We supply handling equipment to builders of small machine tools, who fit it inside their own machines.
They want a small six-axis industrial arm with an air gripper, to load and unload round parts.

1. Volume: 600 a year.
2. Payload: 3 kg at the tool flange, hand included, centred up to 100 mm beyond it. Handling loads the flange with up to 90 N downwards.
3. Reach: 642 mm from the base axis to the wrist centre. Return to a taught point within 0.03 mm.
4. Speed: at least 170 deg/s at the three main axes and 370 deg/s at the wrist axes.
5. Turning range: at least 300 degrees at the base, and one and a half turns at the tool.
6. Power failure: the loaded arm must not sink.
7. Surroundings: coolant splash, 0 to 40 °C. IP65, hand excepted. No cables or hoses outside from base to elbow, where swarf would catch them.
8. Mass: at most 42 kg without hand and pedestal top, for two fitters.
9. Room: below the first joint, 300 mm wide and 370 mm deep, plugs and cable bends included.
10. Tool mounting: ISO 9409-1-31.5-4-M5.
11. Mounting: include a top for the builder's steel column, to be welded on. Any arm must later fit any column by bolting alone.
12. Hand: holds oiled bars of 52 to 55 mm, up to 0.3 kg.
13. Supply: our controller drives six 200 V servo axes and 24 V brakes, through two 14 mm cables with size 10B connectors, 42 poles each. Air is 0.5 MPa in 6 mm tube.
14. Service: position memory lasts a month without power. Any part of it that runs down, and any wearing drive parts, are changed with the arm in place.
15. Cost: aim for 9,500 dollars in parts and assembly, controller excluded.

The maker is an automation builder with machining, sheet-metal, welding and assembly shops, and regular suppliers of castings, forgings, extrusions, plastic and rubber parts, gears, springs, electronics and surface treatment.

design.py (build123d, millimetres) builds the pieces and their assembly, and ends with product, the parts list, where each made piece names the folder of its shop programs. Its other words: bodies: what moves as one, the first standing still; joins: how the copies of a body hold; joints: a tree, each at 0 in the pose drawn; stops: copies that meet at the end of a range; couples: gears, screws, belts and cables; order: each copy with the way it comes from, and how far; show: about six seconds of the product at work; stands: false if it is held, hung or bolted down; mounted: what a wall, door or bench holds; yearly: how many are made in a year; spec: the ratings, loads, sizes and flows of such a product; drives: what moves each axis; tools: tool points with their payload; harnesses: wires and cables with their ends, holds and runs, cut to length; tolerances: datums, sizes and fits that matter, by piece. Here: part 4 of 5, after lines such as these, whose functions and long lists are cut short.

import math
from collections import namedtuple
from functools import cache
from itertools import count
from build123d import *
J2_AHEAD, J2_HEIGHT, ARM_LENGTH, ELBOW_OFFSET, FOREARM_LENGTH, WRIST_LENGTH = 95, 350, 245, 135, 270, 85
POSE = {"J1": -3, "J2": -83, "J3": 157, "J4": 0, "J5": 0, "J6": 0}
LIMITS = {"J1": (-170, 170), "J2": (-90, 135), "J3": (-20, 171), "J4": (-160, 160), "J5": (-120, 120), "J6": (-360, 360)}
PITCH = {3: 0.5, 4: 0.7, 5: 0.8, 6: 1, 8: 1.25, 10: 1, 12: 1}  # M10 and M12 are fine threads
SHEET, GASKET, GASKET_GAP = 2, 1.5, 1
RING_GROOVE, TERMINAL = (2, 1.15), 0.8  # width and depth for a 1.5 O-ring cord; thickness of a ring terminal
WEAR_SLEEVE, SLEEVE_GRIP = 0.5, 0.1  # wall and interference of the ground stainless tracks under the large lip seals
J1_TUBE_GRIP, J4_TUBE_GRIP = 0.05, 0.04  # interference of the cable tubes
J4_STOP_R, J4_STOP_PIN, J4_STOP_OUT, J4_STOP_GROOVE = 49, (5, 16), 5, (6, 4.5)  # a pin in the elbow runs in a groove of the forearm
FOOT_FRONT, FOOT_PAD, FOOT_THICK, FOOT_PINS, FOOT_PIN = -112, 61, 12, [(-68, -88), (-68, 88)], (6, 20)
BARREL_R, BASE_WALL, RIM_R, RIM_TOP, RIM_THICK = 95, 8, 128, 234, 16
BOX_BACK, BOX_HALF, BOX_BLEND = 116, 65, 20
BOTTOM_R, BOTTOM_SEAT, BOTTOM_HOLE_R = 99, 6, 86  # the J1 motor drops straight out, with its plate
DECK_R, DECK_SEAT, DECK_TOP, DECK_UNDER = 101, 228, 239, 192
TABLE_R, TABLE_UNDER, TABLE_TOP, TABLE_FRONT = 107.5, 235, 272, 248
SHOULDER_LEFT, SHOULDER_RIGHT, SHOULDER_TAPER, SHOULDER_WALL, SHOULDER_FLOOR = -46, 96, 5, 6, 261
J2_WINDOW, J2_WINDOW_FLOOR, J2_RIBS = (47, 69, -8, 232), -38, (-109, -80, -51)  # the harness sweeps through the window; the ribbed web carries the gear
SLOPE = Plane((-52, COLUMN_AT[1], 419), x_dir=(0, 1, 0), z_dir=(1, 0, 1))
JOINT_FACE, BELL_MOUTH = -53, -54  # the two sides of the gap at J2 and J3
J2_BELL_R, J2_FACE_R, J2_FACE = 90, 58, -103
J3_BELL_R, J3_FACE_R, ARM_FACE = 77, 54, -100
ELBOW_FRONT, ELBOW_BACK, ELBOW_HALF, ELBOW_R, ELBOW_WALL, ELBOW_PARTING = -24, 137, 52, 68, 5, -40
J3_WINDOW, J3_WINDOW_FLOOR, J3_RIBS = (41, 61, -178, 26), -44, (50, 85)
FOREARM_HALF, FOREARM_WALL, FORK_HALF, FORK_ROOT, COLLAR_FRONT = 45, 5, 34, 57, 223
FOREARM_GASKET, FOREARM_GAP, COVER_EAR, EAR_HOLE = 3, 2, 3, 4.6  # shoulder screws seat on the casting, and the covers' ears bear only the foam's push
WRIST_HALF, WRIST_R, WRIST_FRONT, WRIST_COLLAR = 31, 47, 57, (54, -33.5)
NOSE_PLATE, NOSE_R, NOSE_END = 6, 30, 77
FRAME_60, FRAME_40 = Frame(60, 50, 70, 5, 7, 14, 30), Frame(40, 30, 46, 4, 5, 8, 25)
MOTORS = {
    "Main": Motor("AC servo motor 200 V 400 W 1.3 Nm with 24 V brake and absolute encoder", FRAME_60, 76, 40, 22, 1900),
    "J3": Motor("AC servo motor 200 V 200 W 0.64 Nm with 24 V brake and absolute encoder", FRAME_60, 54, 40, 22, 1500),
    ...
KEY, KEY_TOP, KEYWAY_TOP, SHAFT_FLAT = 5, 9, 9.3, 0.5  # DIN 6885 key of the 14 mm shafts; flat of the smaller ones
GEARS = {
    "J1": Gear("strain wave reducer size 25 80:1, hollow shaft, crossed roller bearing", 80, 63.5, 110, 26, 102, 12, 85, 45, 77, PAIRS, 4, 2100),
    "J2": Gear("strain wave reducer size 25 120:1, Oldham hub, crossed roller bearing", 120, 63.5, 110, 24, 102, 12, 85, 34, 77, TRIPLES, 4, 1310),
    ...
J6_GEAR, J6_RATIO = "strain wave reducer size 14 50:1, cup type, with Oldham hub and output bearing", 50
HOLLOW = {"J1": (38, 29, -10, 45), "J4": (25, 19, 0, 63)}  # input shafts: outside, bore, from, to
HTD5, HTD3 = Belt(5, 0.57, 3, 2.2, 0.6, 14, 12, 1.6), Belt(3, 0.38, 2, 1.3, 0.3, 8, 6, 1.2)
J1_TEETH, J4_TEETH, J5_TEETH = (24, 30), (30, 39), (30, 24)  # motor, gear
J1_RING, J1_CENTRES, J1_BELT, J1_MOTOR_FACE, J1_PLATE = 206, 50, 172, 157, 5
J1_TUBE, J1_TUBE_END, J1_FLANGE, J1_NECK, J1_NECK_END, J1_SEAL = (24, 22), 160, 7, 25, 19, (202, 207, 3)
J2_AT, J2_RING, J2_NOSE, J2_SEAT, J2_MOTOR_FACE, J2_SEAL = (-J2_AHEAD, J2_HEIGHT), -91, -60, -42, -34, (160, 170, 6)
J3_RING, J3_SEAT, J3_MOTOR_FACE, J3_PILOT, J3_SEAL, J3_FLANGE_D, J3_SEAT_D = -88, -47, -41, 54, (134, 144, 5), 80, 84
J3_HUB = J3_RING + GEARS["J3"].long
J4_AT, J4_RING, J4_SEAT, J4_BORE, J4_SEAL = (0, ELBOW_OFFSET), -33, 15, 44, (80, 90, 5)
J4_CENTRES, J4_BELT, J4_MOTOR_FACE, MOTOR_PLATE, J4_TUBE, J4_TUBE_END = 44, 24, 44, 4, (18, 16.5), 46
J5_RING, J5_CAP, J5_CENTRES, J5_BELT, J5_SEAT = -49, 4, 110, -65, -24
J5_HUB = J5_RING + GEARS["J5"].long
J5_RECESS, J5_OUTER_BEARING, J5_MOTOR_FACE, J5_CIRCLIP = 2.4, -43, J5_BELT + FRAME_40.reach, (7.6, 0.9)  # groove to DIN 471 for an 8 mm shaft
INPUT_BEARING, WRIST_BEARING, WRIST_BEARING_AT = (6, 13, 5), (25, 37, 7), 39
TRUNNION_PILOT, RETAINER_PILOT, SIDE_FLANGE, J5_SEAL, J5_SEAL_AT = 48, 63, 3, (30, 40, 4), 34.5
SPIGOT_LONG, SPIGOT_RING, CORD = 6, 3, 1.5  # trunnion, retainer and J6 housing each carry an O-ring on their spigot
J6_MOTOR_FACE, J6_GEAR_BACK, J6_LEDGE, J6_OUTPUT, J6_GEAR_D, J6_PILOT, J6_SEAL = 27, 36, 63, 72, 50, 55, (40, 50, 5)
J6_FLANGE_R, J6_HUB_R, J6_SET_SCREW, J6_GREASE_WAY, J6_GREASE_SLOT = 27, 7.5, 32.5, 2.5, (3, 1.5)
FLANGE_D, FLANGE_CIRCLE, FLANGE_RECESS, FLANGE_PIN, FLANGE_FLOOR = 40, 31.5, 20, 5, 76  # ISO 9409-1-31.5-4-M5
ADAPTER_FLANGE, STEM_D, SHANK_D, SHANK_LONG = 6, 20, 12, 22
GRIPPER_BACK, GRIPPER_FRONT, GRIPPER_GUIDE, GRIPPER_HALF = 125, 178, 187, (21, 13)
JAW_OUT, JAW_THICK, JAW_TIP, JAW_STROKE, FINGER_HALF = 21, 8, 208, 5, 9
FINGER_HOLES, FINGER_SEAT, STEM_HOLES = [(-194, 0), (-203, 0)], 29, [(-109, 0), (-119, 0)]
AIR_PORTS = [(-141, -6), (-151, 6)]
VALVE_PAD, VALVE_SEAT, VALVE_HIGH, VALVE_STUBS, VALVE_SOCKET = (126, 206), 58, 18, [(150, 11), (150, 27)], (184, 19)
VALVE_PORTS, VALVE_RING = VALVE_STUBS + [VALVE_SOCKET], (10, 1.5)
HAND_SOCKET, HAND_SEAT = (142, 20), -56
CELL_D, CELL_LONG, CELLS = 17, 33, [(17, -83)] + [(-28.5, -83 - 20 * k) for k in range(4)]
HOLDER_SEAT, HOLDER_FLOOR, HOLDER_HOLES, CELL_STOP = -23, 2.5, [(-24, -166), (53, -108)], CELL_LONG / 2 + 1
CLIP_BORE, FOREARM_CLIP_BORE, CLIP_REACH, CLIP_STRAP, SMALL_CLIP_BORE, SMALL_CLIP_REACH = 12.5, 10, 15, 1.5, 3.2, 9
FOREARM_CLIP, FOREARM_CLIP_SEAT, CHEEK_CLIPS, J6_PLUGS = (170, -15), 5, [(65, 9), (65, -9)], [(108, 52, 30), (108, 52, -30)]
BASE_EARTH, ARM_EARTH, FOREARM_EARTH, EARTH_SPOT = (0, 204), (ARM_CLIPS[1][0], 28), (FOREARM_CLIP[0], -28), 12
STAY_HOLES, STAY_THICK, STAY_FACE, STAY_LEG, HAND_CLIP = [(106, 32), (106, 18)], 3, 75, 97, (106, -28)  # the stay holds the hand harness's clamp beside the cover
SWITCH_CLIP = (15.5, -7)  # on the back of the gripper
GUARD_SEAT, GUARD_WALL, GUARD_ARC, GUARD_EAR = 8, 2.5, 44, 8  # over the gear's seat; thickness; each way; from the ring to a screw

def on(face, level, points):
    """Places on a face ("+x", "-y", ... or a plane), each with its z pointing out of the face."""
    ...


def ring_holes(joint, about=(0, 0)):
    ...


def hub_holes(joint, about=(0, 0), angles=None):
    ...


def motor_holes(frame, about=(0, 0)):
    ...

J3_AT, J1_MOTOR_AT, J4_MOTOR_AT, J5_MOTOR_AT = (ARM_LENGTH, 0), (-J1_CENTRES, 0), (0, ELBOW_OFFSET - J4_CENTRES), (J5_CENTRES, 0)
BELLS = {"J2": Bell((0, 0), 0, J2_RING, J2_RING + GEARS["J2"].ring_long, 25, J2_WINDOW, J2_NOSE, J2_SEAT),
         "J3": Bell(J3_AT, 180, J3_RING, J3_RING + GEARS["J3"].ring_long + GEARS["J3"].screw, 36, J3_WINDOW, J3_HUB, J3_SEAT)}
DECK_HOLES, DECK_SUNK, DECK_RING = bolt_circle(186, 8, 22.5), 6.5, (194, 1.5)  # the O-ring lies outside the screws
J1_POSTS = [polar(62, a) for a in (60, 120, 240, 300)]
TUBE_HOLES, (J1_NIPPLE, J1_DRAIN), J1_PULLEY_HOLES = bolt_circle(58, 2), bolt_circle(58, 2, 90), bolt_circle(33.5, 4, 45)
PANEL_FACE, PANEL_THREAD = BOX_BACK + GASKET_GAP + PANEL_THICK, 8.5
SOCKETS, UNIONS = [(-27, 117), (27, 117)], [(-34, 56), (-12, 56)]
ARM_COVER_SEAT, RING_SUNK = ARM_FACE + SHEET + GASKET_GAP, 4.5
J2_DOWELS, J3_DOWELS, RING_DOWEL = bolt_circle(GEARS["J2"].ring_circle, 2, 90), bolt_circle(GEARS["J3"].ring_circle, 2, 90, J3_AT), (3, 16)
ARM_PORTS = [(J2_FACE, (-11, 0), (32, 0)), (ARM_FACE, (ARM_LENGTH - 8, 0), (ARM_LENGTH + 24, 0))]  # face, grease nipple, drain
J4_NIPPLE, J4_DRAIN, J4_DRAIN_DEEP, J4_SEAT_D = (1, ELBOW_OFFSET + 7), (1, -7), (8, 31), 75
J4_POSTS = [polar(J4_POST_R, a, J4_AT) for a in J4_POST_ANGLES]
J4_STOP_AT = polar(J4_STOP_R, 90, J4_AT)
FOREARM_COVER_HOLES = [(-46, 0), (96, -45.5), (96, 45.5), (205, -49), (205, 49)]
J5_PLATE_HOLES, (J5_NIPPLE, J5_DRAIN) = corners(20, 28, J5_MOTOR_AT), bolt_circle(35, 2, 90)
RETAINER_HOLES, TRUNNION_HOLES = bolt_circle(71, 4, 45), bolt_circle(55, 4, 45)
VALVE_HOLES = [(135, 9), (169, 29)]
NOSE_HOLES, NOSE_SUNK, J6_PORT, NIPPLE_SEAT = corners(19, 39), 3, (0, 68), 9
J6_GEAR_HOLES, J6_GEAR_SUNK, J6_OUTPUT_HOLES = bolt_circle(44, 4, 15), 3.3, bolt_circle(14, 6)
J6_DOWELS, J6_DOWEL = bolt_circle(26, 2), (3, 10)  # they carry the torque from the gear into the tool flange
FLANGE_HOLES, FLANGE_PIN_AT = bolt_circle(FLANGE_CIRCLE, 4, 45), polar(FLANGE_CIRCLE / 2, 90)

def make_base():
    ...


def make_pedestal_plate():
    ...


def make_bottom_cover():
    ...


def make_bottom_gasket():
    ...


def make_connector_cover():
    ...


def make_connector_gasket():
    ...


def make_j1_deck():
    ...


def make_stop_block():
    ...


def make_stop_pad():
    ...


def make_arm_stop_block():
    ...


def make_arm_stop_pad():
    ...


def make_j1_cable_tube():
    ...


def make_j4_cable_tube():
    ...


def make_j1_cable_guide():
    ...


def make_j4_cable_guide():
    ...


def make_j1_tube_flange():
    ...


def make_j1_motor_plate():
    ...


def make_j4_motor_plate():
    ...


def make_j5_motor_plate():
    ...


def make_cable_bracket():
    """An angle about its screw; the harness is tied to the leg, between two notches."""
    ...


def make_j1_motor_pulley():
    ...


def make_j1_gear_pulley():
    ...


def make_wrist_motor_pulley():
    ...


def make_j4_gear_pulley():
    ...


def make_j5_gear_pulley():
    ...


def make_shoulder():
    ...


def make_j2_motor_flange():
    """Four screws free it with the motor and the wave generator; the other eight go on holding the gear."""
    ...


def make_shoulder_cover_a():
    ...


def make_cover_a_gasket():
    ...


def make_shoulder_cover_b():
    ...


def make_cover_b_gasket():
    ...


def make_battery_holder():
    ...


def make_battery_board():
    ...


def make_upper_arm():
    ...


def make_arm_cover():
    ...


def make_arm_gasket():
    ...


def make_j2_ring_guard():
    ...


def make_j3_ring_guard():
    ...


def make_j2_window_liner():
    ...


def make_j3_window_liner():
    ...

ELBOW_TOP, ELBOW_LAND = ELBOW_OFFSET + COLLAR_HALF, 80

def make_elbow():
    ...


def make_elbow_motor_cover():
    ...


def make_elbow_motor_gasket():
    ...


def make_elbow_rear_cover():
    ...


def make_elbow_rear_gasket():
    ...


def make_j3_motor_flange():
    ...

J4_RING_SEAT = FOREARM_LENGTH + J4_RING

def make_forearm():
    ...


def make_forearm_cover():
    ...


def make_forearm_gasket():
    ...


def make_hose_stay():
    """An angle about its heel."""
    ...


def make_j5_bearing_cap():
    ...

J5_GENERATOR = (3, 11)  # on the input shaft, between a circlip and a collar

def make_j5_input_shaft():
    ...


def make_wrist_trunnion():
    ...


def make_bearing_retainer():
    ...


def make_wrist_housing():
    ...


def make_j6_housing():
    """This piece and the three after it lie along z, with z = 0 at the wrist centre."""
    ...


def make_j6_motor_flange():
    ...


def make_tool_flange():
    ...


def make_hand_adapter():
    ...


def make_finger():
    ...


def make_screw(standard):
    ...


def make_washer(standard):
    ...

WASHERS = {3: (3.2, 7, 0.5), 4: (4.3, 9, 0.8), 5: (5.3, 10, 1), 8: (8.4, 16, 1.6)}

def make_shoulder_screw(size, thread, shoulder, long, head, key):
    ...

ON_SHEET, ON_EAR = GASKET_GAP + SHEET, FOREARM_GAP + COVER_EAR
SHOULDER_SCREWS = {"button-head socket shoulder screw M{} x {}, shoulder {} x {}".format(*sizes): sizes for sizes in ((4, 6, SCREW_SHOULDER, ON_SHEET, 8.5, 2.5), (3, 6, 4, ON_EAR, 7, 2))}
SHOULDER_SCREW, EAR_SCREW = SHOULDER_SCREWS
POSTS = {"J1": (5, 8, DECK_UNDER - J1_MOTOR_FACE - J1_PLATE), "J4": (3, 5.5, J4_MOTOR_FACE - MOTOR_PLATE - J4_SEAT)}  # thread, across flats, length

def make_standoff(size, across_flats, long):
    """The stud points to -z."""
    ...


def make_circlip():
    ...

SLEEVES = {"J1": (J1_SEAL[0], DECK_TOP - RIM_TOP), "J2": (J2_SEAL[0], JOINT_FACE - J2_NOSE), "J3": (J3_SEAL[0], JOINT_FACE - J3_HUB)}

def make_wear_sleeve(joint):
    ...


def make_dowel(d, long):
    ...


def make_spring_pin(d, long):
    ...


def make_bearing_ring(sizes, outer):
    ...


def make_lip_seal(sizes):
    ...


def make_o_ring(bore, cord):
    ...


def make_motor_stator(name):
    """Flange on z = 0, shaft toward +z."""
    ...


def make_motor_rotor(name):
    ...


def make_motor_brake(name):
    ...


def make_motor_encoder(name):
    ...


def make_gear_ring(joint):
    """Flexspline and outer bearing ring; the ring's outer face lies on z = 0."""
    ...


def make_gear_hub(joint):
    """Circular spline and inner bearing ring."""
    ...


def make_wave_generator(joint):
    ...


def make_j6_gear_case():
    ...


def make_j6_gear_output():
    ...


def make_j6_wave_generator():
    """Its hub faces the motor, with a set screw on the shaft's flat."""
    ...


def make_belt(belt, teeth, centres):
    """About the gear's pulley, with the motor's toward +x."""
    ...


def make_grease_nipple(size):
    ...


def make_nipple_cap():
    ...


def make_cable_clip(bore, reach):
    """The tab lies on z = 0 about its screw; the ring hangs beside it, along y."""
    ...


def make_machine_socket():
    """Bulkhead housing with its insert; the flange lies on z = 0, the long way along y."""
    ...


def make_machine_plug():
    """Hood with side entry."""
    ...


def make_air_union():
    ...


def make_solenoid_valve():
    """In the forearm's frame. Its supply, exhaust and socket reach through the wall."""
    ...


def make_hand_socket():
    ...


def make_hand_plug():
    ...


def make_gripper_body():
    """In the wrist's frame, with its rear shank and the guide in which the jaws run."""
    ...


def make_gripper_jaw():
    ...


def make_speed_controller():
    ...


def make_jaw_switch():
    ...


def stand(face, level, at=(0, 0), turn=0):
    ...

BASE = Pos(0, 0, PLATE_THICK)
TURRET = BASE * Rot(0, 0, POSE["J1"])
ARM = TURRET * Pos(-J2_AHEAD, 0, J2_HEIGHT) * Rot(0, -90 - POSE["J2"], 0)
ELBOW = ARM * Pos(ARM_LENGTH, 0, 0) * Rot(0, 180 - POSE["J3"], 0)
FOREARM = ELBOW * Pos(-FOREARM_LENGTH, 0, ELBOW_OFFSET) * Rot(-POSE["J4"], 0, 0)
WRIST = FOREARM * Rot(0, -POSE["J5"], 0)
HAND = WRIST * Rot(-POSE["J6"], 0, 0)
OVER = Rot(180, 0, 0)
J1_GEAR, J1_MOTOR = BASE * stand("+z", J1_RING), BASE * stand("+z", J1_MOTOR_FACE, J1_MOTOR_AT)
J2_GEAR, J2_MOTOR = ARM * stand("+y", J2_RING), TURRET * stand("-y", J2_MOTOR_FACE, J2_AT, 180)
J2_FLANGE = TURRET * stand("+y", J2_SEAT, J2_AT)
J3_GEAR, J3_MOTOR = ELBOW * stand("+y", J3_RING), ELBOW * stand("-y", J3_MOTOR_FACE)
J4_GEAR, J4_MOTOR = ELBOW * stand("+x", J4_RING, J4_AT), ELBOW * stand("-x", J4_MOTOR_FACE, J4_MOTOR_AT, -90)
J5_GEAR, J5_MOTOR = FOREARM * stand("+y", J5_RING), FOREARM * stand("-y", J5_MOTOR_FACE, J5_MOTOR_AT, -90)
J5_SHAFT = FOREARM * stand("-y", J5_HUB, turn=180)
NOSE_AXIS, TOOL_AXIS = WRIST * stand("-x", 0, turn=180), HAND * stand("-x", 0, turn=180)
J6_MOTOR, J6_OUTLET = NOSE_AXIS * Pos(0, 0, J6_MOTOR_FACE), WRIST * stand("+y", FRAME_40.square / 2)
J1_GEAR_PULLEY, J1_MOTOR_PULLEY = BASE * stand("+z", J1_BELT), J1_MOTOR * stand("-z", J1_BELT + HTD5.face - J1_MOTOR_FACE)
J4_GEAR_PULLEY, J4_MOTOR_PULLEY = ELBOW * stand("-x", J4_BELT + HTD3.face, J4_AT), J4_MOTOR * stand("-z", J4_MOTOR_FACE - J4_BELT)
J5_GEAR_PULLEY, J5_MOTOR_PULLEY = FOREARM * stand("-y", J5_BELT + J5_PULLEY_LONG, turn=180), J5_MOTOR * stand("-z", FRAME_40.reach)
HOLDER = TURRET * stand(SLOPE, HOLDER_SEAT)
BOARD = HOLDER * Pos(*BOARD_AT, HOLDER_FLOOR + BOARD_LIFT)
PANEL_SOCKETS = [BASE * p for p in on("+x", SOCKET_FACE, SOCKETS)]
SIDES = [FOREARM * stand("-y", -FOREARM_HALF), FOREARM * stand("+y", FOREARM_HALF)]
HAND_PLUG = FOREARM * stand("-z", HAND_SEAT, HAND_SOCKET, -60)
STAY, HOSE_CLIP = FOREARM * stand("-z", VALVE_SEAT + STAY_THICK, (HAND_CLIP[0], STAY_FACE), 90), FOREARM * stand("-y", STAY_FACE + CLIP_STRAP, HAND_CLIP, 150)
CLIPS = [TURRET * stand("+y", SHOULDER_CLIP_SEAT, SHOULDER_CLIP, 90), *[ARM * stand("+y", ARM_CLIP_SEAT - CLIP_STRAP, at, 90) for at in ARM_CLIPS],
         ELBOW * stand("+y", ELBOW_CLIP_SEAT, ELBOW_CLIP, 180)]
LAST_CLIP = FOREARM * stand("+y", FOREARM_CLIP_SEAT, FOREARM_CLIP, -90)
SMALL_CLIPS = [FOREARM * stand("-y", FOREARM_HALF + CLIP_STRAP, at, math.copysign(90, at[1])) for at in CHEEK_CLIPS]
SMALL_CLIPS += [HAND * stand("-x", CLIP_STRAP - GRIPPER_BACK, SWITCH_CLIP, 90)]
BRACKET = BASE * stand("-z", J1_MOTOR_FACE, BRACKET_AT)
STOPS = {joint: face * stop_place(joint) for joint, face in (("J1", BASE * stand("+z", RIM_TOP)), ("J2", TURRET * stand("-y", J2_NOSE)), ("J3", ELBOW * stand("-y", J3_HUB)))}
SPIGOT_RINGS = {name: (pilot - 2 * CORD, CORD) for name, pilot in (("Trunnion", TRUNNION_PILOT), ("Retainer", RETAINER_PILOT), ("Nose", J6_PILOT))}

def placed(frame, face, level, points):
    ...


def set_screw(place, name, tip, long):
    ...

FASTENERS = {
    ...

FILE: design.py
    "J4 drain plug": ("ISO4026 M4x5", "elbow", placed(ELBOW, "+z", ELBOW_TOP, [J4_DRAIN])),
    "J4 plate washer": ("ISO7089 M3", "elbow", placed(ELBOW, "+x", J4_MOTOR_FACE, J4_POSTS)),
    "J4 plate screw": ("ISO4762 M3x10", "elbow", placed(ELBOW, "+x", J4_MOTOR_FACE + WASHERS[3][2], J4_POSTS)),
    "J4 motor screw": ("ISO4762 M4x10", "elbow", placed(J4_MOTOR, "-z", -FRAME_40.flange, motor_holes(FRAME_40))),
    "J4 motor set screw": ("ISO4026 M3x6", "J4 rotor", set_screw(J4_MOTOR_PULLEY, "Wrist motor", FRAME_40.shaft / 2 - SHAFT_FLAT, 6)),
    "J4 gear set screw": ("ISO4026 M3x5", "J4 input", set_screw(J4_GEAR_PULLEY, "J4 gear", HOLLOW["J4"][0] / 2 - SHAFT_FLAT, 5)),
    "J4 ring screw": ("ISO4762 M3x30", "forearm", placed(FOREARM, "+x", J4_RING_SEAT + GEARS["J4"].ring_long, ring_holes("J4"))),
    "J5 ring screw": ("ISO4762 M3x20", "forearm", placed(FOREARM, "-y", J5_RING - J5_CAP, ring_holes("J5"))),
    "J5 drain plug": ("ISO4026 M4x5", "forearm", placed(FOREARM, "-y", J5_RING - J5_CAP, [J5_DRAIN])),
    "J5 plate washer": ("ISO7089 M4", "forearm", placed(SIDES[0], "+z", MOTOR_PLATE, J5_PLATE_HOLES)),
    "J5 plate screw": ("ISO4762 M4x10", "forearm", placed(SIDES[0], "+z", MOTOR_PLATE + WASHERS[4][2], J5_PLATE_HOLES)),
    "J5 motor screw": ("ISO4762 M4x12", "forearm", placed(J5_MOTOR, "-z", -FRAME_40.flange, motor_holes(FRAME_40))),
    "Retainer screw": ("ISO7380 M3x8", "forearm", placed(SIDES[1], "+z", SIDE_FLANGE, RETAINER_HOLES)),
    "Forearm clip screw": ("ISO4762 M4x8", "forearm", placed(FOREARM, "+y", FOREARM_CLIP_SEAT + CLIP_STRAP, [FOREARM_CLIP]) + placed(FOREARM, "+y", FOREARM_HALF + CLIP_STRAP, CHEEK_CLIPS)),
    "Forearm earth screw": ("ISO4762 M4x8", "forearm", placed(FOREARM, "+y", FOREARM_CLIP_SEAT + TERMINAL, [FOREARM_EARTH])),
    "Valve screw": ("ISO4762 M3x25", "forearm", placed(FOREARM, "+z", VALVE_SEAT + VALVE_HIGH, VALVE_HOLES)),
    "Stay screw": ("ISO4762 M4x10", "forearm", placed(FOREARM, "+z", VALVE_SEAT + STAY_THICK, STAY_HOLES)),
    "Hose clip screw": ("ISO4762 M4x5", "forearm", placed(FOREARM, "+y", STAY_FACE + CLIP_STRAP, [HAND_CLIP])),
    "Forearm cover screw": (EAR_SCREW, "forearm", [p for side in SIDES for p in placed(side, "+z", ON_EAR, FOREARM_COVER_HOLES)]),
    "J5 motor set screw": ("ISO4026 M3x6", "J5 rotor", set_screw(J5_MOTOR_PULLEY, "Wrist motor", FRAME_40.shaft / 2 - SHAFT_FLAT, 6)),
    "J5 gear set screw": ("ISO4026 M3x5", "J5 input", set_screw(J5_GEAR_PULLEY, "J5 gear", INPUT_BEARING[0] / 2 - SHAFT_FLAT, 5)),
    "J5 hub screw": ("ISO4762 M3x12", "wrist", placed(WRIST, "+y", J5_SEAT, hub_holes("J5"))),
    "Trunnion screw": ("ISO4762 M3x8", "wrist", placed(WRIST, "+y", WRIST_HALF + SIDE_FLANGE, TRUNNION_HOLES)),
    "J6 motor screw": ("ISO4762 M4x10", "wrist", placed(J6_MOTOR, "-z", -FRAME_40.flange, motor_holes(FRAME_40))),
    "J6 gear screw": ("ISO4762 M3x40", "wrist", placed(NOSE_AXIS, "-z", J6_MOTOR_FACE + J6_GEAR_SUNK, J6_GEAR_HOLES)),
    "J6 housing screw": ("ISO4762 M4x10", "wrist", placed(NOSE_AXIS, "+z", WRIST_FRONT + NOSE_PLATE - NOSE_SUNK, NOSE_HOLES)),
    "J6 set screw": ("ISO4026 M3x4", "J6 rotor", placed(NOSE_AXIS, "+x", J6_HUB_R, [(0, J6_SET_SCREW)])),
    "J6 key plug": ("ISO4026 M4x5", "wrist", placed(NOSE_AXIS, "+x", J6_FLANGE_R - 2, [(0, J6_SET_SCREW)])),
    "J6 drain plug": ("ISO4026 M4x4", "wrist", placed(NOSE_AXIS, "+y", NOSE_R - 1, [J6_PORT])),
    "Flange screw": ("ISO4762 M3x10", "hand", placed(TOOL_AXIS, "+z", FLANGE_FLOOR, J6_OUTPUT_HOLES)),
    "Adapter screw": ("ISO4762 M5x12", "hand", placed(TOOL_AXIS, "+z", WRIST_LENGTH + ADAPTER_FLANGE, FLANGE_HOLES)),
    "Adapter set screw": ("ISO4026 M4x5", "hand", placed(HAND, "+y", STEM_D / 2, STEM_HOLES)),
    "Switch clip screw": ("ISO4762 M4x8", "hand", placed(HAND, "+x", CLIP_STRAP - GRIPPER_BACK, [SWITCH_CLIP])),
    "Right finger screw": ("ISO4762 M4x16", "right jaw", placed(HAND, "+y", FINGER_SEAT, FINGER_HOLES)),
    "Left finger screw": ("ISO4762 M4x16", "left jaw", placed(HAND, "-y", -FINGER_SEAT, FINGER_HOLES)),
}


def fasteners(name):
    standard, _, places = FASTENERS[name]
    part = make_shoulder_screw(*SHOULDER_SCREWS[standard]) if standard in SHOULDER_SCREWS else (make_washer if "7089" in standard else make_screw)(standard)
    return [place * part for place in places]


if __name__ == "__main__":
    stator, rotor, brake, encoder = (make("Main") for make in (make_motor_stator, make_motor_rotor, make_motor_brake, make_motor_encoder))
    j1_post, j4_post, motor_pulley = make_standoff(*POSTS["J1"]), make_standoff(*POSTS["J4"]), make_wrist_motor_pulley()
    socket, plug, union, clip = make_machine_socket(), make_machine_plug(), make_air_union(), make_cable_clip(CLIP_BORE, CLIP_REACH)
    nipple, small_nipple, cap, forearm_clip = make_grease_nipple(6), make_grease_nipple(4), make_nipple_cap(), make_cable_clip(FOREARM_CLIP_BORE, CLIP_REACH)
    cover, cover_gasket, cell = make_forearm_cover(), make_forearm_gasket(), make_dowel(CELL_D, CELL_LONG)
    inner, outer, dowel = make_bearing_ring(INPUT_BEARING, False), make_bearing_ring(INPUT_BEARING, True), make_spring_pin(*RING_DOWEL)
    jaw, finger, controller, j6_dowel = make_gripper_jaw(), make_finger(), make_speed_controller(), make_spring_pin(*J6_DOWEL)
    input_bearings = [FOREARM * stand("+y", J5_HUB), FOREARM * stand("-y", J5_OUTER_BEARING)]
    arm_block, arm_pad, foot_dowel, small_clip = make_arm_stop_block(), make_arm_stop_pad(), make_dowel(*FOOT_PIN), make_cable_clip(SMALL_CLIP_BORE, SMALL_CLIP_REACH)
    assembly = Compound(children=[
        Location() * make_pedestal_plate(),  # Pedestal plate-1
        *[place * foot_dowel for place in on("+z", 1, FOOT_PINS)],  # Foot dowel
        BASE * make_base(),  # Base-1
        BASE * stand("-z", BOTTOM_SEAT) * make_bottom_gasket(),  # Bottom gasket-1
        BASE * stand("-z", BOTTOM_SEAT - GASKET_GAP) * make_bottom_cover(),  # Bottom cover-1
        BASE * stand("+x", BOX_BACK) * make_connector_gasket(),  # Connector gasket-1
        BASE * make_connector_cover(),  # Connector cover-1
        *[place * socket for place in PANEL_SOCKETS],  # Machine socket
        *[place * plug for place in PANEL_SOCKETS],  # Machine plug
        *[place * union for place in placed(BASE, "+x", PANEL_FACE, UNIONS)],  # Air union
        STOPS["J1"] * make_stop_block(),  # Stop block-1
        STOPS["J1"] * make_stop_pad(),  # Stop pad-1
        *[STOPS[joint] * arm_block for joint in BELLS],  # Arm stop block
        *[STOPS[joint] * arm_pad for joint in BELLS],  # Arm stop pad
        BASE * make_j1_deck(),  # J1 deck-1
        BASE * stand("+z", RIM_TOP) * make_wear_sleeve("J1"),  # J1 wear sleeve-1
        BASE * stand("+z", DECK_SEAT + RING_GROOVE[1] / 2) * make_o_ring(*DECK_RING),  # Deck O-ring-1
        J1_GEAR * make_gear_ring("J1"),  # J1 flexspline-1
        TURRET * stand("+z", J1_RING) * make_gear_hub("J1"),  # J1 circular spline-1
        J1_GEAR * make_wave_generator("J1"),  # J1 wave generator-1
        J1_GEAR_PULLEY * make_j1_gear_pulley(),  # J1 gear pulley-1
        J1_MOTOR_PULLEY * make_j1_motor_pulley(),  # J1 motor pulley-1
        J1_GEAR_PULLEY * Rot(0, 0, 180) * make_belt(HTD5, J1_TEETH, J1_CENTRES),  # J1 belt-1
        *[place * j1_post for place in placed(BASE, "-z", DECK_UNDER, J1_POSTS)],  # J1 motor post
        BASE * stand("+z", J1_MOTOR_FACE) * make_j1_motor_plate(),  # J1 motor plate-1
        *[place * stator for place in (J1_MOTOR, J2_MOTOR)],  # Main stator
        *[place * rotor for place in (J1_MOTOR, J2_MOTOR)],  # Main rotor
        *[place * brake for place in (J1_MOTOR, J2_MOTOR)],  # Main brake
        *[place * encoder for place in (J1_MOTOR, J2_MOTOR)],  # Main encoder
        BRACKET * make_cable_bracket(),  # Cable bracket-1
        TURRET * make_shoulder(),  # Shoulder-1
        TURRET * stand("-y", JOINT_FACE, J2_AT) * make_wear_sleeve("J2"),  # J2 wear sleeve-1
        TURRET * stand("+y", J2_NOSE, J2_AT, -sum(J2_WINDOW[2:]) / 2) * make_j2_window_liner(),  # J2 window liner-1
        TURRET * stand("+z", TABLE_UNDER) * make_lip_seal(J1_SEAL),  # J1 seal-1
        TURRET * stand("+z", SHOULDER_FLOOR) * make_j1_tube_flange(),  # J1 tube flange-1
        TURRET * stand("+z", J1_TUBE_END) * make_j1_cable_tube(),  # J1 cable tube-1
        TURRET * stand("+z", SHOULDER_FLOOR + J1_NECK_END) * make_j1_cable_guide(),  # J1 cable guide-1
        TURRET * stand("+z", SHOULDER_FLOOR + J1_FLANGE, J1_NIPPLE) * nipple,  # Grease nipple-1
        *[place * clip for place in CLIPS],  # Cable clip
        HOLDER * make_battery_holder(),  # Battery holder-1
        BOARD * make_battery_board(),  # Battery board-1
        *[HOLDER * stand("+x", u - CELL_LONG / 2, (v, HOLDER_FLOOR + CELL_D / 2)) * cell for u, v in CELLS],  # Backup cell
        TURRET * stand(SLOPE, 0) * make_cover_a_gasket(),  # Cover A gasket-1
        TURRET * stand(SLOPE, GASKET_GAP) * make_shoulder_cover_a(),  # Shoulder cover A-1
        TURRET * stand("-y", SHOULDER_RIGHT + GASKET) * make_cover_b_gasket(),  # Cover B gasket-1
        TURRET * make_shoulder_cover_b(),  # Shoulder cover B-1
        TURRET * stand("+y", J2_RING, J2_AT) * make_gear_hub("J2"),  # J2 circular spline-1
        TURRET * stand("+y", J2_RING, J2_AT, 180) * make_wave_generator("J2"),  # J2 wave generator-1
        J2_FLANGE * make_j2_motor_flange(),  # J2 motor flange-1
        J2_GEAR * make_gear_ring("J2"),  # J2 flexspline-1
        ARM * make_upper_arm(),  # Upper arm-1
        *[place * dowel for place in placed(ARM, "+y", J2_FACE + 2, J2_DOWELS)],  # J2 dowel
        *[place * dowel for place in placed(ARM, "+y", ARM_FACE + 2, J3_DOWELS)],  # J3 dowel
        ARM * stand("-y", BELL_MOUTH) * make_lip_seal(J2_SEAL),  # J2 seal-1
        ARM * stand("-y", BELL_MOUTH, J3_AT) * make_lip_seal(J3_SEAL),  # J3 seal-1
        *[ARM * stand("-y", face, at) * nipple for face, at, _ in ARM_PORTS],  # Grease nipple
        *[ARM * stand("-y", face, at) * cap for face, at, _ in ARM_PORTS],  # Nipple cap
        ARM * stand("-y", ARM_COVER_SEAT) * make_arm_gasket(),  # Arm gasket-1
        ARM * stand("-y", ARM_COVER_SEAT - GASKET_GAP) * make_arm_cover(),  # Arm cover-1
        ARM * stand("+y", J3_RING, J3_AT) * make_gear_ring("J3"),  # J3 flexspline-1
        ARM * stand("+y", J2_RING + GUARD_SEAT) * make_j2_ring_guard(),  # J2 ring guard-1
        ARM * stand("+y", J3_RING + GUARD_SEAT, J3_AT, 180) * make_j3_ring_guard(),  # J3 ring guard-1
        J3_GEAR * make_gear_hub("J3"),  # J3 circular spline-1
        J3_GEAR * make_wave_generator("J3"),  # J3 wave generator-1
        ELBOW * make_elbow(),  # Elbow-1
        ELBOW * stand("-y", JOINT_FACE) * make_wear_sleeve("J3"),  # J3 wear sleeve-1
        ELBOW * stand("+y", J3_HUB, turn=-sum(J3_WINDOW[2:]) / 2) * make_j3_window_liner(),  # J3 window liner-1

        ELBOW * stand("+x", ELBOW_FRONT - J4_STOP_OUT, J4_STOP_AT) * make_dowel(*J4_STOP_PIN),  # J4 stop pin-1
        ELBOW * stand("+y", J3_SEAT) * make_j3_motor_flange(),  # J3 motor flange-1
        J3_MOTOR * make_motor_stator("J3"),  # J3 stator-1
        J3_MOTOR * make_motor_rotor("J3"),  # J3 rotor-1
        J3_MOTOR * make_motor_brake("J3"),  # J3 brake-1
        J3_MOTOR * make_motor_encoder("J3"),  # J3 encoder-1
        ELBOW * stand("-y", ELBOW_HALF + GASKET) * make_elbow_motor_gasket(),  # Elbow motor gasket-1
        ELBOW * make_elbow_motor_cover(),  # Elbow motor cover-1
        ELBOW * stand("+x", ELBOW_BACK) * make_elbow_rear_gasket(),  # Elbow rear gasket-1
        ELBOW * stand("+x", ELBOW_BACK + GASKET_GAP) * make_elbow_rear_cover(),  # Elbow rear cover-1
        ELBOW * stand("+x", ELBOW_FRONT, J4_AT) * make_lip_seal(J4_SEAL),  # J4 seal-1
        ELBOW * stand("+y", ELBOW_HALF - 1, J4_NIPPLE) * small_nipple,  # Small grease nipple-1
        FOREARM * stand("+x", J4_RING_SEAT) * make_gear_ring("J4"),  # J4 flexspline-1
        J4_GEAR * make_gear_hub("J4"),  # J4 circular spline-1
        J4_GEAR * make_wave_generator("J4"),  # J4 wave generator-1
        J4_GEAR_PULLEY * make_j4_gear_pulley(),  # J4 gear pulley-1
        *[place * motor_pulley for place in (J4_MOTOR_PULLEY, J5_MOTOR_PULLEY)],  # Wrist motor pulley
        J4_GEAR_PULLEY * Rot(0, 0, 90) * make_belt(HTD3, J4_TEETH, J4_CENTRES),  # J4 belt-1
        *[place * j4_post for place in placed(ELBOW, "+x", J4_SEAT, J4_POSTS)],  # J4 motor post
        ELBOW * stand("+x", J4_MOTOR_FACE - MOTOR_PLATE) * make_j4_motor_plate(),  # J4 motor plate-1
        J4_MOTOR * make_motor_stator("J4"),  # J4 stator-1
        J4_MOTOR * make_motor_rotor("J4"),  # J4 rotor-1
        J4_MOTOR * make_motor_encoder("J4"),  # J4 encoder-1
        FOREARM * make_forearm(),  # Forearm-1
        FOREARM * stand("-x", FOREARM_LENGTH + J4_TUBE_END) * make_j4_cable_tube(),  # J4 cable tube-1
        FOREARM * stand("+x", FOREARM_LENGTH + J4_TUBE_END) * make_j4_cable_guide(),  # J4 cable guide-1
        *[place * forearm_clip for place in (LAST_CLIP, HOSE_CLIP)],  # Forearm cable clip
        *[place * small_clip for place in SMALL_CLIPS],  # Small cable clip
        *[side * cover_gasket for side in SIDES],  # Forearm gasket
        *[side * Pos(0, 0, FOREARM_GAP) * cover for side in SIDES],  # Forearm cover
        *[place * make_o_ring(*VALVE_RING) for place in placed(FOREARM, "+z", VALVE_SEAT - RING_GROOVE[1] / 2, VALVE_PORTS)],  # Valve O-ring
        FOREARM * make_solenoid_valve(),  # Solenoid valve-1
        FOREARM * stand("-z", HAND_SEAT, HAND_SOCKET) * make_hand_socket(),  # Hand socket-1
        HAND_PLUG * make_hand_plug(),  # Hand plug-1
        STAY * make_hose_stay(),  # Hose stay-1
        J5_GEAR * make_gear_ring("J5"),  # J5 flexspline-1
        WRIST * stand("+y", J5_RING) * make_gear_hub("J5"),  # J5 circular spline-1
        J5_GEAR * Rot(0, 0, 180) * make_wave_generator("J5"),  # J5 wave generator-1
        J5_SHAFT * make_j5_input_shaft(),  # J5 input shaft-1
        J5_SHAFT * Pos(0, 0, J5_GENERATOR[0]) * make_circlip(),  # J5 circlip-1
        *[place * inner for place in input_bearings],  # Input bearing inner ring
        *[place * outer for place in input_bearings],  # Input bearing outer ring
        FOREARM * stand("-y", J5_RING) * make_j5_bearing_cap(),  # J5 bearing cap-1
        FOREARM * stand("-y", J5_RING - J5_CAP, J5_NIPPLE, 30) * small_nipple,  # Small grease nipple-2
        J5_GEAR_PULLEY * make_j5_gear_pulley(),  # J5 gear pulley-1
        J5_GEAR_PULLEY * stand("+z", 0.5, turn=180) * make_belt(HTD3, J5_TEETH, J5_CENTRES),  # J5 belt-1
        SIDES[0] * make_j5_motor_plate(),  # J5 motor plate-1
        J5_MOTOR * make_motor_stator("J5"),  # J5 stator-1
        J5_MOTOR * make_motor_rotor("J5"),  # J5 rotor-1
        J5_MOTOR * make_motor_brake("J5"),  # J5 brake-1
        J5_MOTOR * make_motor_encoder("J5"),  # J5 encoder-1
        SIDES[1] * make_bearing_retainer(),  # Bearing retainer-1
        SIDES[1] * Pos(0, 0, -SPIGOT_RING) * make_o_ring(*SPIGOT_RINGS["Retainer"]),  # Retainer O-ring-1
        FOREARM * stand("+y", J5_SEAL_AT) * make_lip_seal(J5_SEAL),  # J5 seal-1
        FOREARM * stand("+y", WRIST_BEARING_AT) * make_bearing_ring(WRIST_BEARING, False),  # Wrist bearing inner ring-1
        FOREARM * stand("+y", WRIST_BEARING_AT) * make_bearing_ring(WRIST_BEARING, True),  # Wrist bearing outer ring-1
        WRIST * make_wrist_housing(),  # Wrist housing-1
        WRIST * stand("+y", WRIST_HALF) * make_wrist_trunnion(),  # Wrist trunnion-1
        WRIST * stand("+y", WRIST_HALF - SPIGOT_RING) * make_o_ring(*SPIGOT_RINGS["Trunnion"]),  # Trunnion O-ring-1
        J6_MOTOR * make_motor_stator("J6"),  # J6 stator-1
        J6_MOTOR * make_motor_rotor("J6"),  # J6 rotor-1
        J6_MOTOR * make_motor_encoder("J6"),  # J6 encoder-1
        NOSE_AXIS * make_j6_motor_flange(),  # J6 motor flange-1
        NOSE_AXIS * make_j6_gear_case(),  # J6 circular spline-1
        TOOL_AXIS * make_j6_gear_output(),  # J6 flexspline-1
        NOSE_AXIS * make_j6_wave_generator(),  # J6 wave generator-1
        NOSE_AXIS * make_j6_housing(),  # J6 housing-1
        NOSE_AXIS * Pos(0, 0, WRIST_FRONT - SPIGOT_RING) * make_o_ring(*SPIGOT_RINGS["Nose"]),  # Nose O-ring-1
        NOSE_AXIS * stand("-z", NOSE_END) * make_lip_seal(J6_SEAL),  # J6 seal-1
        NOSE_AXIS * stand("-x", 1 - NOSE_R, J6_PORT) * small_nipple,  # Small grease nipple-3
        TOOL_AXIS * make_tool_flange(),  # Tool flange-1
        *[place * Rot(0, 0, 90) * j6_dowel for place in placed(TOOL_AXIS, "+z", J6_OUTPUT - J6_DOWEL[1] / 2, J6_DOWELS)],  # J6 dowel
        TOOL_AXIS * stand("+z", WRIST_LENGTH - 5, FLANGE_PIN_AT) * make_dowel(FLANGE_PIN, 10),  # Flange dowel-1
        TOOL_AXIS * make_hand_adapter(),  # Hand adapter-1
        HAND * make_gripper_body(),  # Gripper body-1
        *[place * jaw for place in (HAND, HAND * OVER)],  # Gripper jaw
        *[place * finger for place in (HAND, HAND * OVER)],  # Finger
        *[place * controller for place in placed(HAND, "-y", -GRIPPER_HALF[0], AIR_PORTS)],  # Speed controller
        HAND * make_jaw_switch(),  # Jaw switch-1
        *fasteners("Foot washer"),  # Foot washer
        *fasteners("Foot bolt"),  # Foot bolt
        *fasteners("Bottom cover screw"),  # Bottom cover screw
        *fasteners("Connector cover screw"),  # Connector cover screw
        *fasteners("Socket screw"),  # Socket screw
        *fasteners("Deck screw"),  # Deck screw
        *fasteners("J1 stop screw"),  # J1 stop screw
        *fasteners("J2 stop screw"),  # J2 stop screw
        *fasteners("J3 stop screw"),  # J3 stop screw
        *fasteners("J1 ring screw"),  # J1 ring screw
        *fasteners("J1 plate washer"),  # J1 plate washer
        *fasteners("J1 plate screw"),  # J1 plate screw
        *fasteners("J1 motor screw"),  # J1 motor screw
        *fasteners("Base bracket screw"),  # Base bracket screw
        *fasteners("Base earth screw"),  # Base earth screw
        *fasteners("J1 pulley screw"),  # J1 pulley screw
        *fasteners("J1 set screw"),  # J1 set screw
        *fasteners("J1 hub screw"),  # J1 hub screw
        *fasteners("Tube flange screw"),  # Tube flange screw
        *fasteners("J1 drain bolt"),  # J1 drain bolt
        *fasteners("J2 hub screw"),  # J2 hub screw
        *fasteners("J2 flange screw"),  # J2 flange screw
        *fasteners("J2 motor screw"),  # J2 motor screw
        *fasteners("J2 shaft screw"),  # J2 shaft screw
        *fasteners("Shoulder clip screw"),  # Shoulder clip screw
        *fasteners("Holder screw"),  # Holder screw
        *fasteners("Board screw"),  # Board screw
        *fasteners("Cover A screw"),  # Cover A screw
        *fasteners("Cover B screw"),  # Cover B screw
        *fasteners("J2 ring screw"),  # J2 ring screw
        *fasteners("J3 ring screw"),  # J3 ring screw
        *fasteners("Guard screw"),  # Guard screw
        *fasteners("Drain bolt"),  # Drain bolt
        *fasteners("Arm clip screw"),  # Arm clip screw
        *fasteners("Arm earth screw"),  # Arm earth screw
        *fasteners("Arm cover screw"),  # Arm cover screw
        *fasteners("J3 hub screw"),  # J3 hub screw
        *fasteners("J3 motor screw"),  # J3 motor screw
        *fasteners("J3 shaft screw"),  # J3 shaft screw
        *fasteners("Elbow clip screw"),  # Elbow clip screw
        *fasteners("Motor cover screw"),  # Motor cover screw
        *fasteners("Rear cover screw"),  # Rear cover screw
        *fasteners("J4 hub screw"),  # J4 hub screw
        *fasteners("J4 drain plug"),  # J4 drain plug
        *fasteners("J4 plate washer"),  # J4 plate washer
        *fasteners("J4 plate screw"),  # J4 plate screw
        *fasteners("J4 motor screw"),  # J4 motor screw
        *fasteners("J4 motor set screw"),  # J4 motor set screw
        *fasteners("J4 gear set screw"),  # J4 gear set screw
        *fasteners("J4 ring screw"),  # J4 ring screw
        *fasteners("J5 ring screw"),  # J5 ring screw
        *fasteners("J5 drain plug"),  # J5 drain plug
        *fasteners("J5 plate washer"),  # J5 plate washer
        *fasteners("J5 plate screw"),  # J5 plate screw
        *fasteners("J5 motor screw"),  # J5 motor screw
        *fasteners("Retainer screw"),  # Retainer screw
        *fasteners("Forearm clip screw"),  # Forearm clip screw
        *fasteners("Forearm earth screw"),  # Forearm earth screw
        *fasteners("Valve screw"),  # Valve screw
        *fasteners("Stay screw"),  # Stay screw
        *fasteners("Hose clip screw"),  # Hose clip screw
        *fasteners("Forearm cover screw"),  # Forearm cover screw
        *fasteners("J5 motor set screw"),  # J5 motor set screw
        *fasteners("J5 gear set screw"),  # J5 gear set screw
        *fasteners("J5 hub screw"),  # J5 hub screw
        *fasteners("Trunnion screw"),  # Trunnion screw
        *fasteners("J6 motor screw"),  # J6 motor screw
        *fasteners("J6 gear screw"),  # J6 gear screw
        *fasteners("J6 housing screw"),  # J6 housing screw
        *fasteners("J6 set screw"),  # J6 set screw
        *fasteners("J6 key plug"),  # J6 key plug
        *fasteners("J6 drain plug"),  # J6 drain plug
        *fasteners("Flange screw"),  # Flange screw
        *fasteners("Adapter screw"),  # Adapter screw
        *fasteners("Adapter set screw"),  # Adapter set screw
        *fasteners("Switch clip screw"),  # Switch clip screw
        *fasteners("Right finger screw"),  # Right finger screw
        *fasteners("Left finger screw"),  # Left finger screw
    ])


# ---------------------------------------------------------------- The product
def point(frame, x, y, z):
    return [round(v, 3) for v in (frame * Pos(x, y, z)).position]


def shift(frame, x, y, z):
    return [round(v, 6) for v in (frame * Pos(x, y, z)).position - frame.position]


def way(frame, x, y, z):
    return shift(frame, *Vector(x, y, z).normalized())


def copies(name, count=0):
    return [f"{name}-{k + 1}" for k in range(count or len(FASTENERS[name][2]))]


def firsts(names):
    """Copies from a list of names; a name without a number is the piece's first copy."""
    return [name if name[-2] == "-" else name + "-1" for name in names.split(", ")]


def threads(places, size, depth, male=False):
    return [{"male": male, "d": size, "pitch": PITCH[size], "from": point(p, 0, 0, 0), "to": point(p, 0, 0, -depth)} for p in places]


PAINT, CAST, BAR, ZINC = "#d6d5c0 paint", "aluminium A356", "aluminium 6061-T6", "zinc steel"
MADE = [
    (CAST, PAINT, "Base, Connector cover, Shoulder, Shoulder cover B, Upper arm, Elbow, Elbow motor cover, Forearm, Wrist housing"),  # heat-treated to T6 before machining
    (CAST, "aluminium", "J1 deck"),
    ("aluminium 5052-H32", PAINT, "Shoulder cover A, Arm cover, Elbow rear cover"),
    ("ABS", "#d6d5c0 plastic", "Forearm cover"),
    ("ABS", "black plastic", "Battery holder"),
    ("FR4", "green plastic", "Battery board"),
    ("mild steel S235", "black paint", "Pedestal plate"),
    ("mild steel S235", ZINC, "Bottom cover, J1 motor plate, J4 motor plate, Cable bracket, Hose stay"),
    ("steel C45", ZINC, "Stop block, Arm stop block"),
    ("TPU", "black rubber", "Stop pad, Arm stop pad"),  # 60 Shore D
    ("acetal (POM)", "white plastic", "J1 cable guide, J4 cable guide, J2 window liner, J3 window liner, J2 ring guard, J3 ring guard"),
    ("steel C45", "steel", "J5 input shaft"),
    ("steel C45", "nickel", "Tool flange, Wrist trunnion"),
    ("stainless steel 304", "stainless steel", "J1 cable tube, J4 cable tube"),
    (BAR, "aluminium", "J1 tube flange, J1 motor pulley, J1 gear pulley, Wrist motor pulley, J4 gear pulley, J5 gear pulley, J2 motor flange, J3 motor flange, J5 bearing cap, "
                       "J5 motor plate, Bearing retainer, J6 housing, J6 motor flange, Hand adapter, Finger"),
    ("foam", "grey rubber", "Bottom gasket, Connector gasket, Cover A gasket, Cover B gasket, Arm gasket, Elbow motor gasket, Elbow rear gasket, "
                            "Forearm gasket"),  # closed-cell nitrile sponge, self-adhesive on one side
]
PIECES = {name: {"folder": name.lower().replace(" ", "_"), "material": material, "finish": finish} for material, finish, names in MADE for name in names.split(", ")}
PIECES |= {name: {"bought": standard} for name, (standard, _, _) in FASTENERS.items()}


def buy(name, bought, material, finish, grams, **more):
    PIECES[name] = {"bought": bought, "material": material, "finish": finish, "grams": round(grams, 1), **more}


for name, standard in [(name, row[0]) for name, row in FASTENERS.items() if row[0] in SHOULDER_SCREWS]:
    size, thread, _, long = SHOULDER_SCREWS[standard][:4]
    buy(name, standard, "stainless steel 304", "stainless steel", 0.42 * size, threads=threads([Pos(0, 0, -long)], size, thread, True))
for name, (size, flats, long) in POSTS.items():
    buy(f"{name} motor post", f"hexagon standoff M{size} x {long}, male-female", "steel", ZINC, flats ** 2 * long / 160,
        threads=threads([Location()], size, 2 * size, True) + threads([Pos(0, 0, long)], size, 3 * size))
for name, m in MOTORS.items():
    buy(f"{name} stator", m.name, "steel", "black paint", m.grams * (0.52 if m.brake else 0.77))
    buy(f"{name} rotor", m.name, "steel", "steel", m.grams * 0.18, threads=threads([Pos(0, 0, m.frame.reach)] * (m.frame is FRAME_60), 5, 10))
    buy(f"{name} encoder", m.name, "PBT-GF30", "dark red plastic", m.grams * 0.05)
    if m.brake:
        buy(f"{name} brake", m.name, "steel", "dark grey paint", m.grams * 0.25)
for name, g in GEARS.items():
    shaft = 0.2 if name in HOLLOW else 0.1
    buy(f"{name} flexspline", g.name, "steel", "steel", g.grams * 0.45, threads=threads(on("-z", 0, ring_holes(name)), g.screw, 12) if name == "J2" else [])
    buy(f"{name} circular spline", g.name, "steel", "blackened steel", g.grams * (0.55 - shaft), threads=threads(on("+z", g.long, hub_holes(name)), g.screw, 3 * g.screw))
    buy(f"{name} wave generator", g.name, "steel", "steel", g.grams * shaft, threads=threads(on("-z", HOLLOW[name][2], J1_PULLEY_HOLES), 3, 8) if name == "J1" else [])
buy("J6 circular spline", J6_GEAR, "steel", "blackened steel", 160)
buy("J6 flexspline", J6_GEAR, "steel", "steel", 105, threads=threads(on("+z", J6_OUTPUT, J6_OUTPUT_HOLES), 3, 8))
buy("J6 wave generator", J6_GEAR, "steel", "steel", 35, threads=threads(on("+x", J6_HUB_R, [(0, J6_SET_SCREW)]), 3, J6_HUB_R - FRAME_40.shaft / 2))
buy("J5 circlip", "circlip DIN 471 8 x 0.8", "spring steel", "blackened steel", 0.2)
for name, size, grams in (("J1", "235-5M-12", 11), ("J4", "192-3M-6", 3), ("J5", "300-3M-6", 5)):
    buy(f"{name} belt", f"toothed belt HTD {size}", "rubber CR", "black rubber", grams)
for name, size in (("J1", J1_SEAL), ("J2", J2_SEAL), ("J3", J3_SEAL), ("J4", J4_SEAL), ("J5", J5_SEAL), ("J6", J6_SEAL)):  # fitted with grease under the lip
    buy(f"{name} seal", "thin-section lip seal {} x {} x {} NBR".format(*size) + ", made to order" * (name in SLEEVES), "rubber NBR", "black rubber", size[0] / 12)
for name, (d, wide) in SLEEVES.items():
    buy(f"{name} wear sleeve", f"plunge-ground shaft wear sleeve {d - 2 * WEAR_SLEEVE:g} x {d} x {wide}, supplied with its seal", "stainless steel 304", "stainless steel", d * wide / 80)
for ring in ("inner", "outer"):  # the sealed types, 2RS
    PIECES[f"Input bearing {ring} ring"], PIECES[f"Wrist bearing {ring} ring"] = {"bought": "BEARING 686"}, {"bought": "BEARING 6805"}
PIECES |= {f"{name} O-ring": {"bought": "ORING {:g}x{:g}".format(*size)} for name, size in (("Deck", DECK_RING), ("Valve", VALVE_RING), *SPIGOT_RINGS.items())}
PIECES |= {name: {"bought": "ISO2338 {}x{}".format(*size)} for name, size in (("Flange dowel", (FLANGE_PIN, 10)), ("Foot dowel", FOOT_PIN), ("J4 stop pin", J4_STOP_PIN))}
for name, (d, long) in (("J2 dowel", RING_DOWEL), ("J3 dowel", RING_DOWEL), ("J6 dowel", J6_DOWEL)):  # in the upper arm they are filled with the sealant that beds the gears' rings
    buy(name, f"slotted spring pin ISO 8752 {d} x {long}", "spring steel", "blackened steel", d * d * long / 260)
GRIPPER = "parallel gripper, double-acting air cylinder, bore 20, stroke 10, 42 N at 0.5 MPa, with end shank and 24 V switch"
buy("Gripper body", GRIPPER, "aluminium", "aluminium", 200, threads=threads(on("-y", -GRIPPER_HALF[0], AIR_PORTS), 5, 6) + threads(on("+x", -GRIPPER_BACK, [SWITCH_CLIP]), 4, 8))
buy("Gripper jaw", GRIPPER, "steel", "blackened steel", 18, threads=threads(on("+y", JAW_OUT, FINGER_HOLES), 4, JAW_THICK))
buy("Speed controller", "elbow speed controller M5 for 4 mm tube", "brass", "black plastic", 8, threads=threads([Location()], 5, 4, True))
buy("Jaw switch", GRIPPER, "PBT-GF30", "black plastic", 3)
buy("Solenoid valve", "5/2 double solenoid valve 24 V 1 W with surge suppressor, on a manifold", "aluminium", "black plastic", 110)
buy("Hand socket", "M12 panel socket, 4 poles, with its seal and a PH header at the rear", "brass", "nickel", 14, threads=threads([Location()], 12, 11, True) + threads([Pos(0, 0, 9)], 12, 7, True))
buy("Hand plug", "M12 angled plug, 4 poles", "PA6", "black plastic", 14, threads=threads(on("-z", 2, [(0, 0)]), 12, 7.5))
buy("Machine socket", "heavy-duty bulkhead housing size 10B with levers, flange seal and 250 V insert, 42 poles and earth, coded", "aluminium", "aluminium", 190)
buy("Machine plug", "heavy-duty hood size 10B with side entry and 250 V insert, 42 poles and earth, coded", "aluminium", "nickel", 240)
buy("Air union", "push-in reducing bulkhead union M12x1 from 6 to 4 mm tube, with thread sealant", "brass", "nickel", 16, threads=threads([Location()], 12, 8, True))
buy("Grease nipple", "grease nipple M6", "steel", ZINC, 3, threads=threads([Location()], 6, 6, True))
buy("Small grease nipple", "grease nipple M4", "steel", ZINC, 1, threads=threads([Location()], 4, 4, True))
buy("Nipple cap", "grease nipple dust cap", "TPE", "#e2b013 plastic", 0.8)
buy("Cable clip", f"nylon P-clip {CLIP_BORE}", "PA6", "white plastic", 2)
buy("Forearm cable clip", f"nylon P-clip {FOREARM_CLIP_BORE}", "PA6", "white plastic", 1.6)
buy("Small cable clip", "nylon P-clip 3.2", "PA6", "white plastic", 0.6)
buy("Backup cell", "lithium cell ER17330 3.6 V with lead", "steel", "#5b3a8c plastic", 13)

CARRIED = {
    "base": "Base",
    "shoulder": "Shoulder, J1 circular spline, J1 seal, J1 tube flange, J1 cable tube, Grease nipple, Cable clip, Battery holder, Battery board, "
                "Backup cell-1, Backup cell-2, Backup cell-3, Backup cell-4, Backup cell-5, Cover A gasket, Shoulder cover A, Cover B gasket, Shoulder cover B, "
                "J2 circular spline, J2 motor flange, Main stator-2, Main brake-2, Main encoder-2, J2 wear sleeve, Arm stop block-1, Arm stop pad-1, J1 cable guide, J2 window liner",
    "upper arm": "Upper arm, J2 flexspline, J2 dowel-1, J2 dowel-2, J2 seal, J3 seal, Grease nipple-2, Grease nipple-3, Nipple cap-1, Nipple cap-2, "
                 "Cable clip-2, Cable clip-3, Arm gasket, Arm cover, J3 flexspline, J3 dowel-1, J3 dowel-2, J2 ring guard, J3 ring guard",
    "elbow": "Elbow, J3 circular spline, J3 motor flange, J3 stator, J3 brake, J3 encoder, Cable clip-4, Elbow motor gasket, Elbow motor cover, Elbow rear gasket, "
             "Elbow rear cover, J4 seal, Small grease nipple-1, J4 circular spline, J4 belt, J4 motor post-1, J4 motor post-2, J4 motor post-3, J4 motor post-4, "
             "J4 motor plate, J4 stator, J4 encoder, J3 wear sleeve, Arm stop block-2, Arm stop pad-2, J3 window liner, J4 stop pin",
    "forearm": "Forearm, J4 flexspline, J4 cable tube, J4 cable guide, Forearm cable clip, Forearm gasket-1, Forearm gasket-2, Forearm cover-1, Forearm cover-2, Solenoid valve, "
               "Hand socket, Hand plug, Hose stay, Forearm cable clip-2, J5 flexspline, Input bearing outer ring-2, J5 bearing cap, Small grease nipple-2, J5 belt, J5 motor plate, "
               "J5 stator, J5 brake, J5 encoder, Bearing retainer, Wrist bearing outer ring, Valve O-ring-1, Valve O-ring-2, Valve O-ring-3, "
               "Small cable clip-1, Small cable clip-2, Retainer O-ring, J5 seal",
    "wrist": "Wrist housing, J5 circular spline, Input bearing outer ring-1, Wrist bearing inner ring, Wrist trunnion, J6 stator, J6 encoder, J6 motor flange, "
             "J6 circular spline, J6 housing, J6 seal, Small grease nipple-3, Trunnion O-ring, Nose O-ring",
    "hand": "Tool flange, J6 flexspline, J6 dowel-1, J6 dowel-2, Flange dowel, Hand adapter, Gripper body, Speed controller-1, Speed controller-2, Jaw switch, Small cable clip-3",
    "right jaw": "Gripper jaw-1, Finger-1",
    "left jaw": "Gripper jaw-2, Finger-2",
    "J1 input": "J1 wave generator, J1 gear pulley",
    "J1 rotor": "Main rotor-1, J1 motor pulley",
    "J2 rotor": "Main rotor-2, J2 wave generator",
    "J3 rotor": "J3 rotor, J3 wave generator",
    "J4 input": "J4 wave generator, J4 gear pulley",
    "J4 rotor": "J4 rotor, Wrist motor pulley-1",
    "J5 input": "J5 input shaft, J5 wave generator, J5 circlip, J5 gear pulley, Input bearing inner ring-1, Input bearing inner ring-2",
    "J5 rotor": "J5 rotor, Wrist motor pulley-2",
    "J6 rotor": "J6 rotor, J6 wave generator",
}
BODIES = {body: firsts(names) + [c for name, row in FASTENERS.items() if row[1] == body for c in copies(name)] for body, names in CARRIED.items()}

JOINS = [[*firsts(pair), "press"] for pair in (
    "J1 seal, Shoulder", "J2 seal, Upper arm", "J3 seal, Upper arm", "J4 seal, Elbow", "J5 seal, Bearing retainer", "J6 seal, J6 housing",
    "J1 wear sleeve, J1 deck", "J2 wear sleeve, Shoulder", "J3 wear sleeve, Elbow", "J1 cable tube, J1 tube flange", "J4 cable tube, Forearm",
    "J2 dowel-1, Upper arm", "J2 dowel-2, Upper arm", "J3 dowel-1, Upper arm", "J3 dowel-2, Upper arm", "Foot dowel-1, Pedestal plate", "Foot dowel-2, Pedestal plate",
    "J4 stop pin, Elbow", "Flange dowel, Tool flange", "J6 dowel-1, Tool flange", "J6 dowel-2, Tool flange",  # solid pins are m6 in H7, with retaining compound; spring pins are 3.4 across when free
    "Nipple cap-1, Grease nipple-2", "Nipple cap-2, Grease nipple-3",  # soft caps pushed over the heads
    "Input bearing inner ring-2, J5 input shaft", "Input bearing outer ring-1, Wrist housing", "Wrist bearing inner ring, Wrist trunnion")]
JOINS += [[cell, "Battery holder-1", "snap"] for cell in copies("Backup cell", len(CELLS))]
JOINS += [[*firsts(pair), "snap"] for pair in (
    "J5 circlip, J5 input shaft", "J1 cable guide, J1 tube flange", "J4 cable guide, J4 cable tube", "J2 window liner, Shoulder", "J3 window liner, Elbow",
    "Stop pad, Stop block", "Arm stop pad-1, Arm stop block-1", "Arm stop pad-2, Arm stop block-2")]
JOINS += [[*firsts(pair), "glue"] for pair in (  # self-adhesive
    "Bottom gasket, Base", "Connector gasket, Base", "Cover A gasket, Shoulder", "Cover B gasket, Shoulder", "Arm gasket, Upper arm",
    "Elbow motor gasket, Elbow", "Elbow rear gasket, Elbow", "Forearm gasket-1, Forearm", "Forearm gasket-2, Forearm")]
JOINS += [[plug, socket, "snap"] for plug, socket in zip(copies("Machine plug", 2), copies("Machine socket", 2))]  # locking levers that swing over pegs

# Only their grip holds the wear sleeves and the cable tubes, so these diameters are held close: piece, a point on the axis, diameter, band
TOLERANCES = {name: {"features": [{"at": at, "d": d, "size": band}]} for name, at, d, band in (
    ("J1 deck", [0, 0, (RIM_TOP + DECK_TOP) / 2], J1_SEAL[0] - 2 * WEAR_SLEEVE, "js7"),
    ("Shoulder", [-J2_AHEAD, (JOINT_FACE + J2_NOSE) / 2, J2_HEIGHT], J2_SEAL[0] - 2 * WEAR_SLEEVE, "js8"),
    ("Elbow", [0, (JOINT_FACE + J3_HUB) / 2, 0], J3_SEAL[0] - 2 * WEAR_SLEEVE, "js8"),
    ("J1 tube flange", [0, 0, 0], J1_TUBE[0], "H7"),
    ("J1 cable tube", [0, 0, SHOULDER_FLOOR - J1_TUBE_END], J1_TUBE[0] + J1_TUBE_GRIP, "js7"),
    ("J4 cable tube", [0, 0, J4_TUBE_END], J4_TUBE[0] + J4_TUBE_GRIP, "js7"))}


def hinge(name, carrier, moves, frame, axis=(0, 0, 1)):
    joint = {"name": name, "type": "hinge", "on": carrier, "moves": moves, "at": point(frame, 0, 0, 0), "axis": way(frame, *axis)}
    return joint | ({"range": [limit - POSE[name] for limit in LIMITS[name]]} if name in LIMITS else {})


# Each range is that of the axis alone. The controller also limits J2, J3 and J5 together, where the folded arm would meet itself or its stand
JOINTS = [
    hinge("J1", "base", "shoulder", J1_GEAR), hinge("J2", "shoulder", "upper arm", J2_GEAR, (0, 0, -1)), hinge("J3", "upper arm", "elbow", J3_GEAR, (0, 0, -1)),
    hinge("J4", "elbow", "forearm", J4_GEAR, (0, 0, -1)), hinge("J5", "forearm", "wrist", J5_GEAR, (0, 0, -1)), hinge("J6", "wrist", "hand", NOSE_AXIS * Pos(0, 0, J6_LEDGE)),
    hinge("J1 input", "base", "J1 input", J1_GEAR), hinge("J4 input", "elbow", "J4 input", J4_GEAR, (0, 0, -1)), hinge("J5 input", "forearm", "J5 input", J5_GEAR, (0, 0, -1)),
    *[hinge(f"J{k + 1} rotor", carrier, f"J{k + 1} rotor", place) for k, (carrier, place) in enumerate(
        (("base", J1_MOTOR), ("shoulder", J2_MOTOR), ("elbow", J3_MOTOR), ("elbow", J4_MOTOR), ("forearm", J5_MOTOR), ("wrist", J6_MOTOR)))],
    *[{"name": name, "type": "slide", "on": "hand", "moves": name, "at": point(HAND, 5 - GRIPPER_GUIDE, side * JAW_OUT, 0), "axis": way(HAND, 0, -side, 0), "range": [0, JAW_STROKE]}
      for name, side in (("right jaw", 1), ("left jaw", -1))],
]
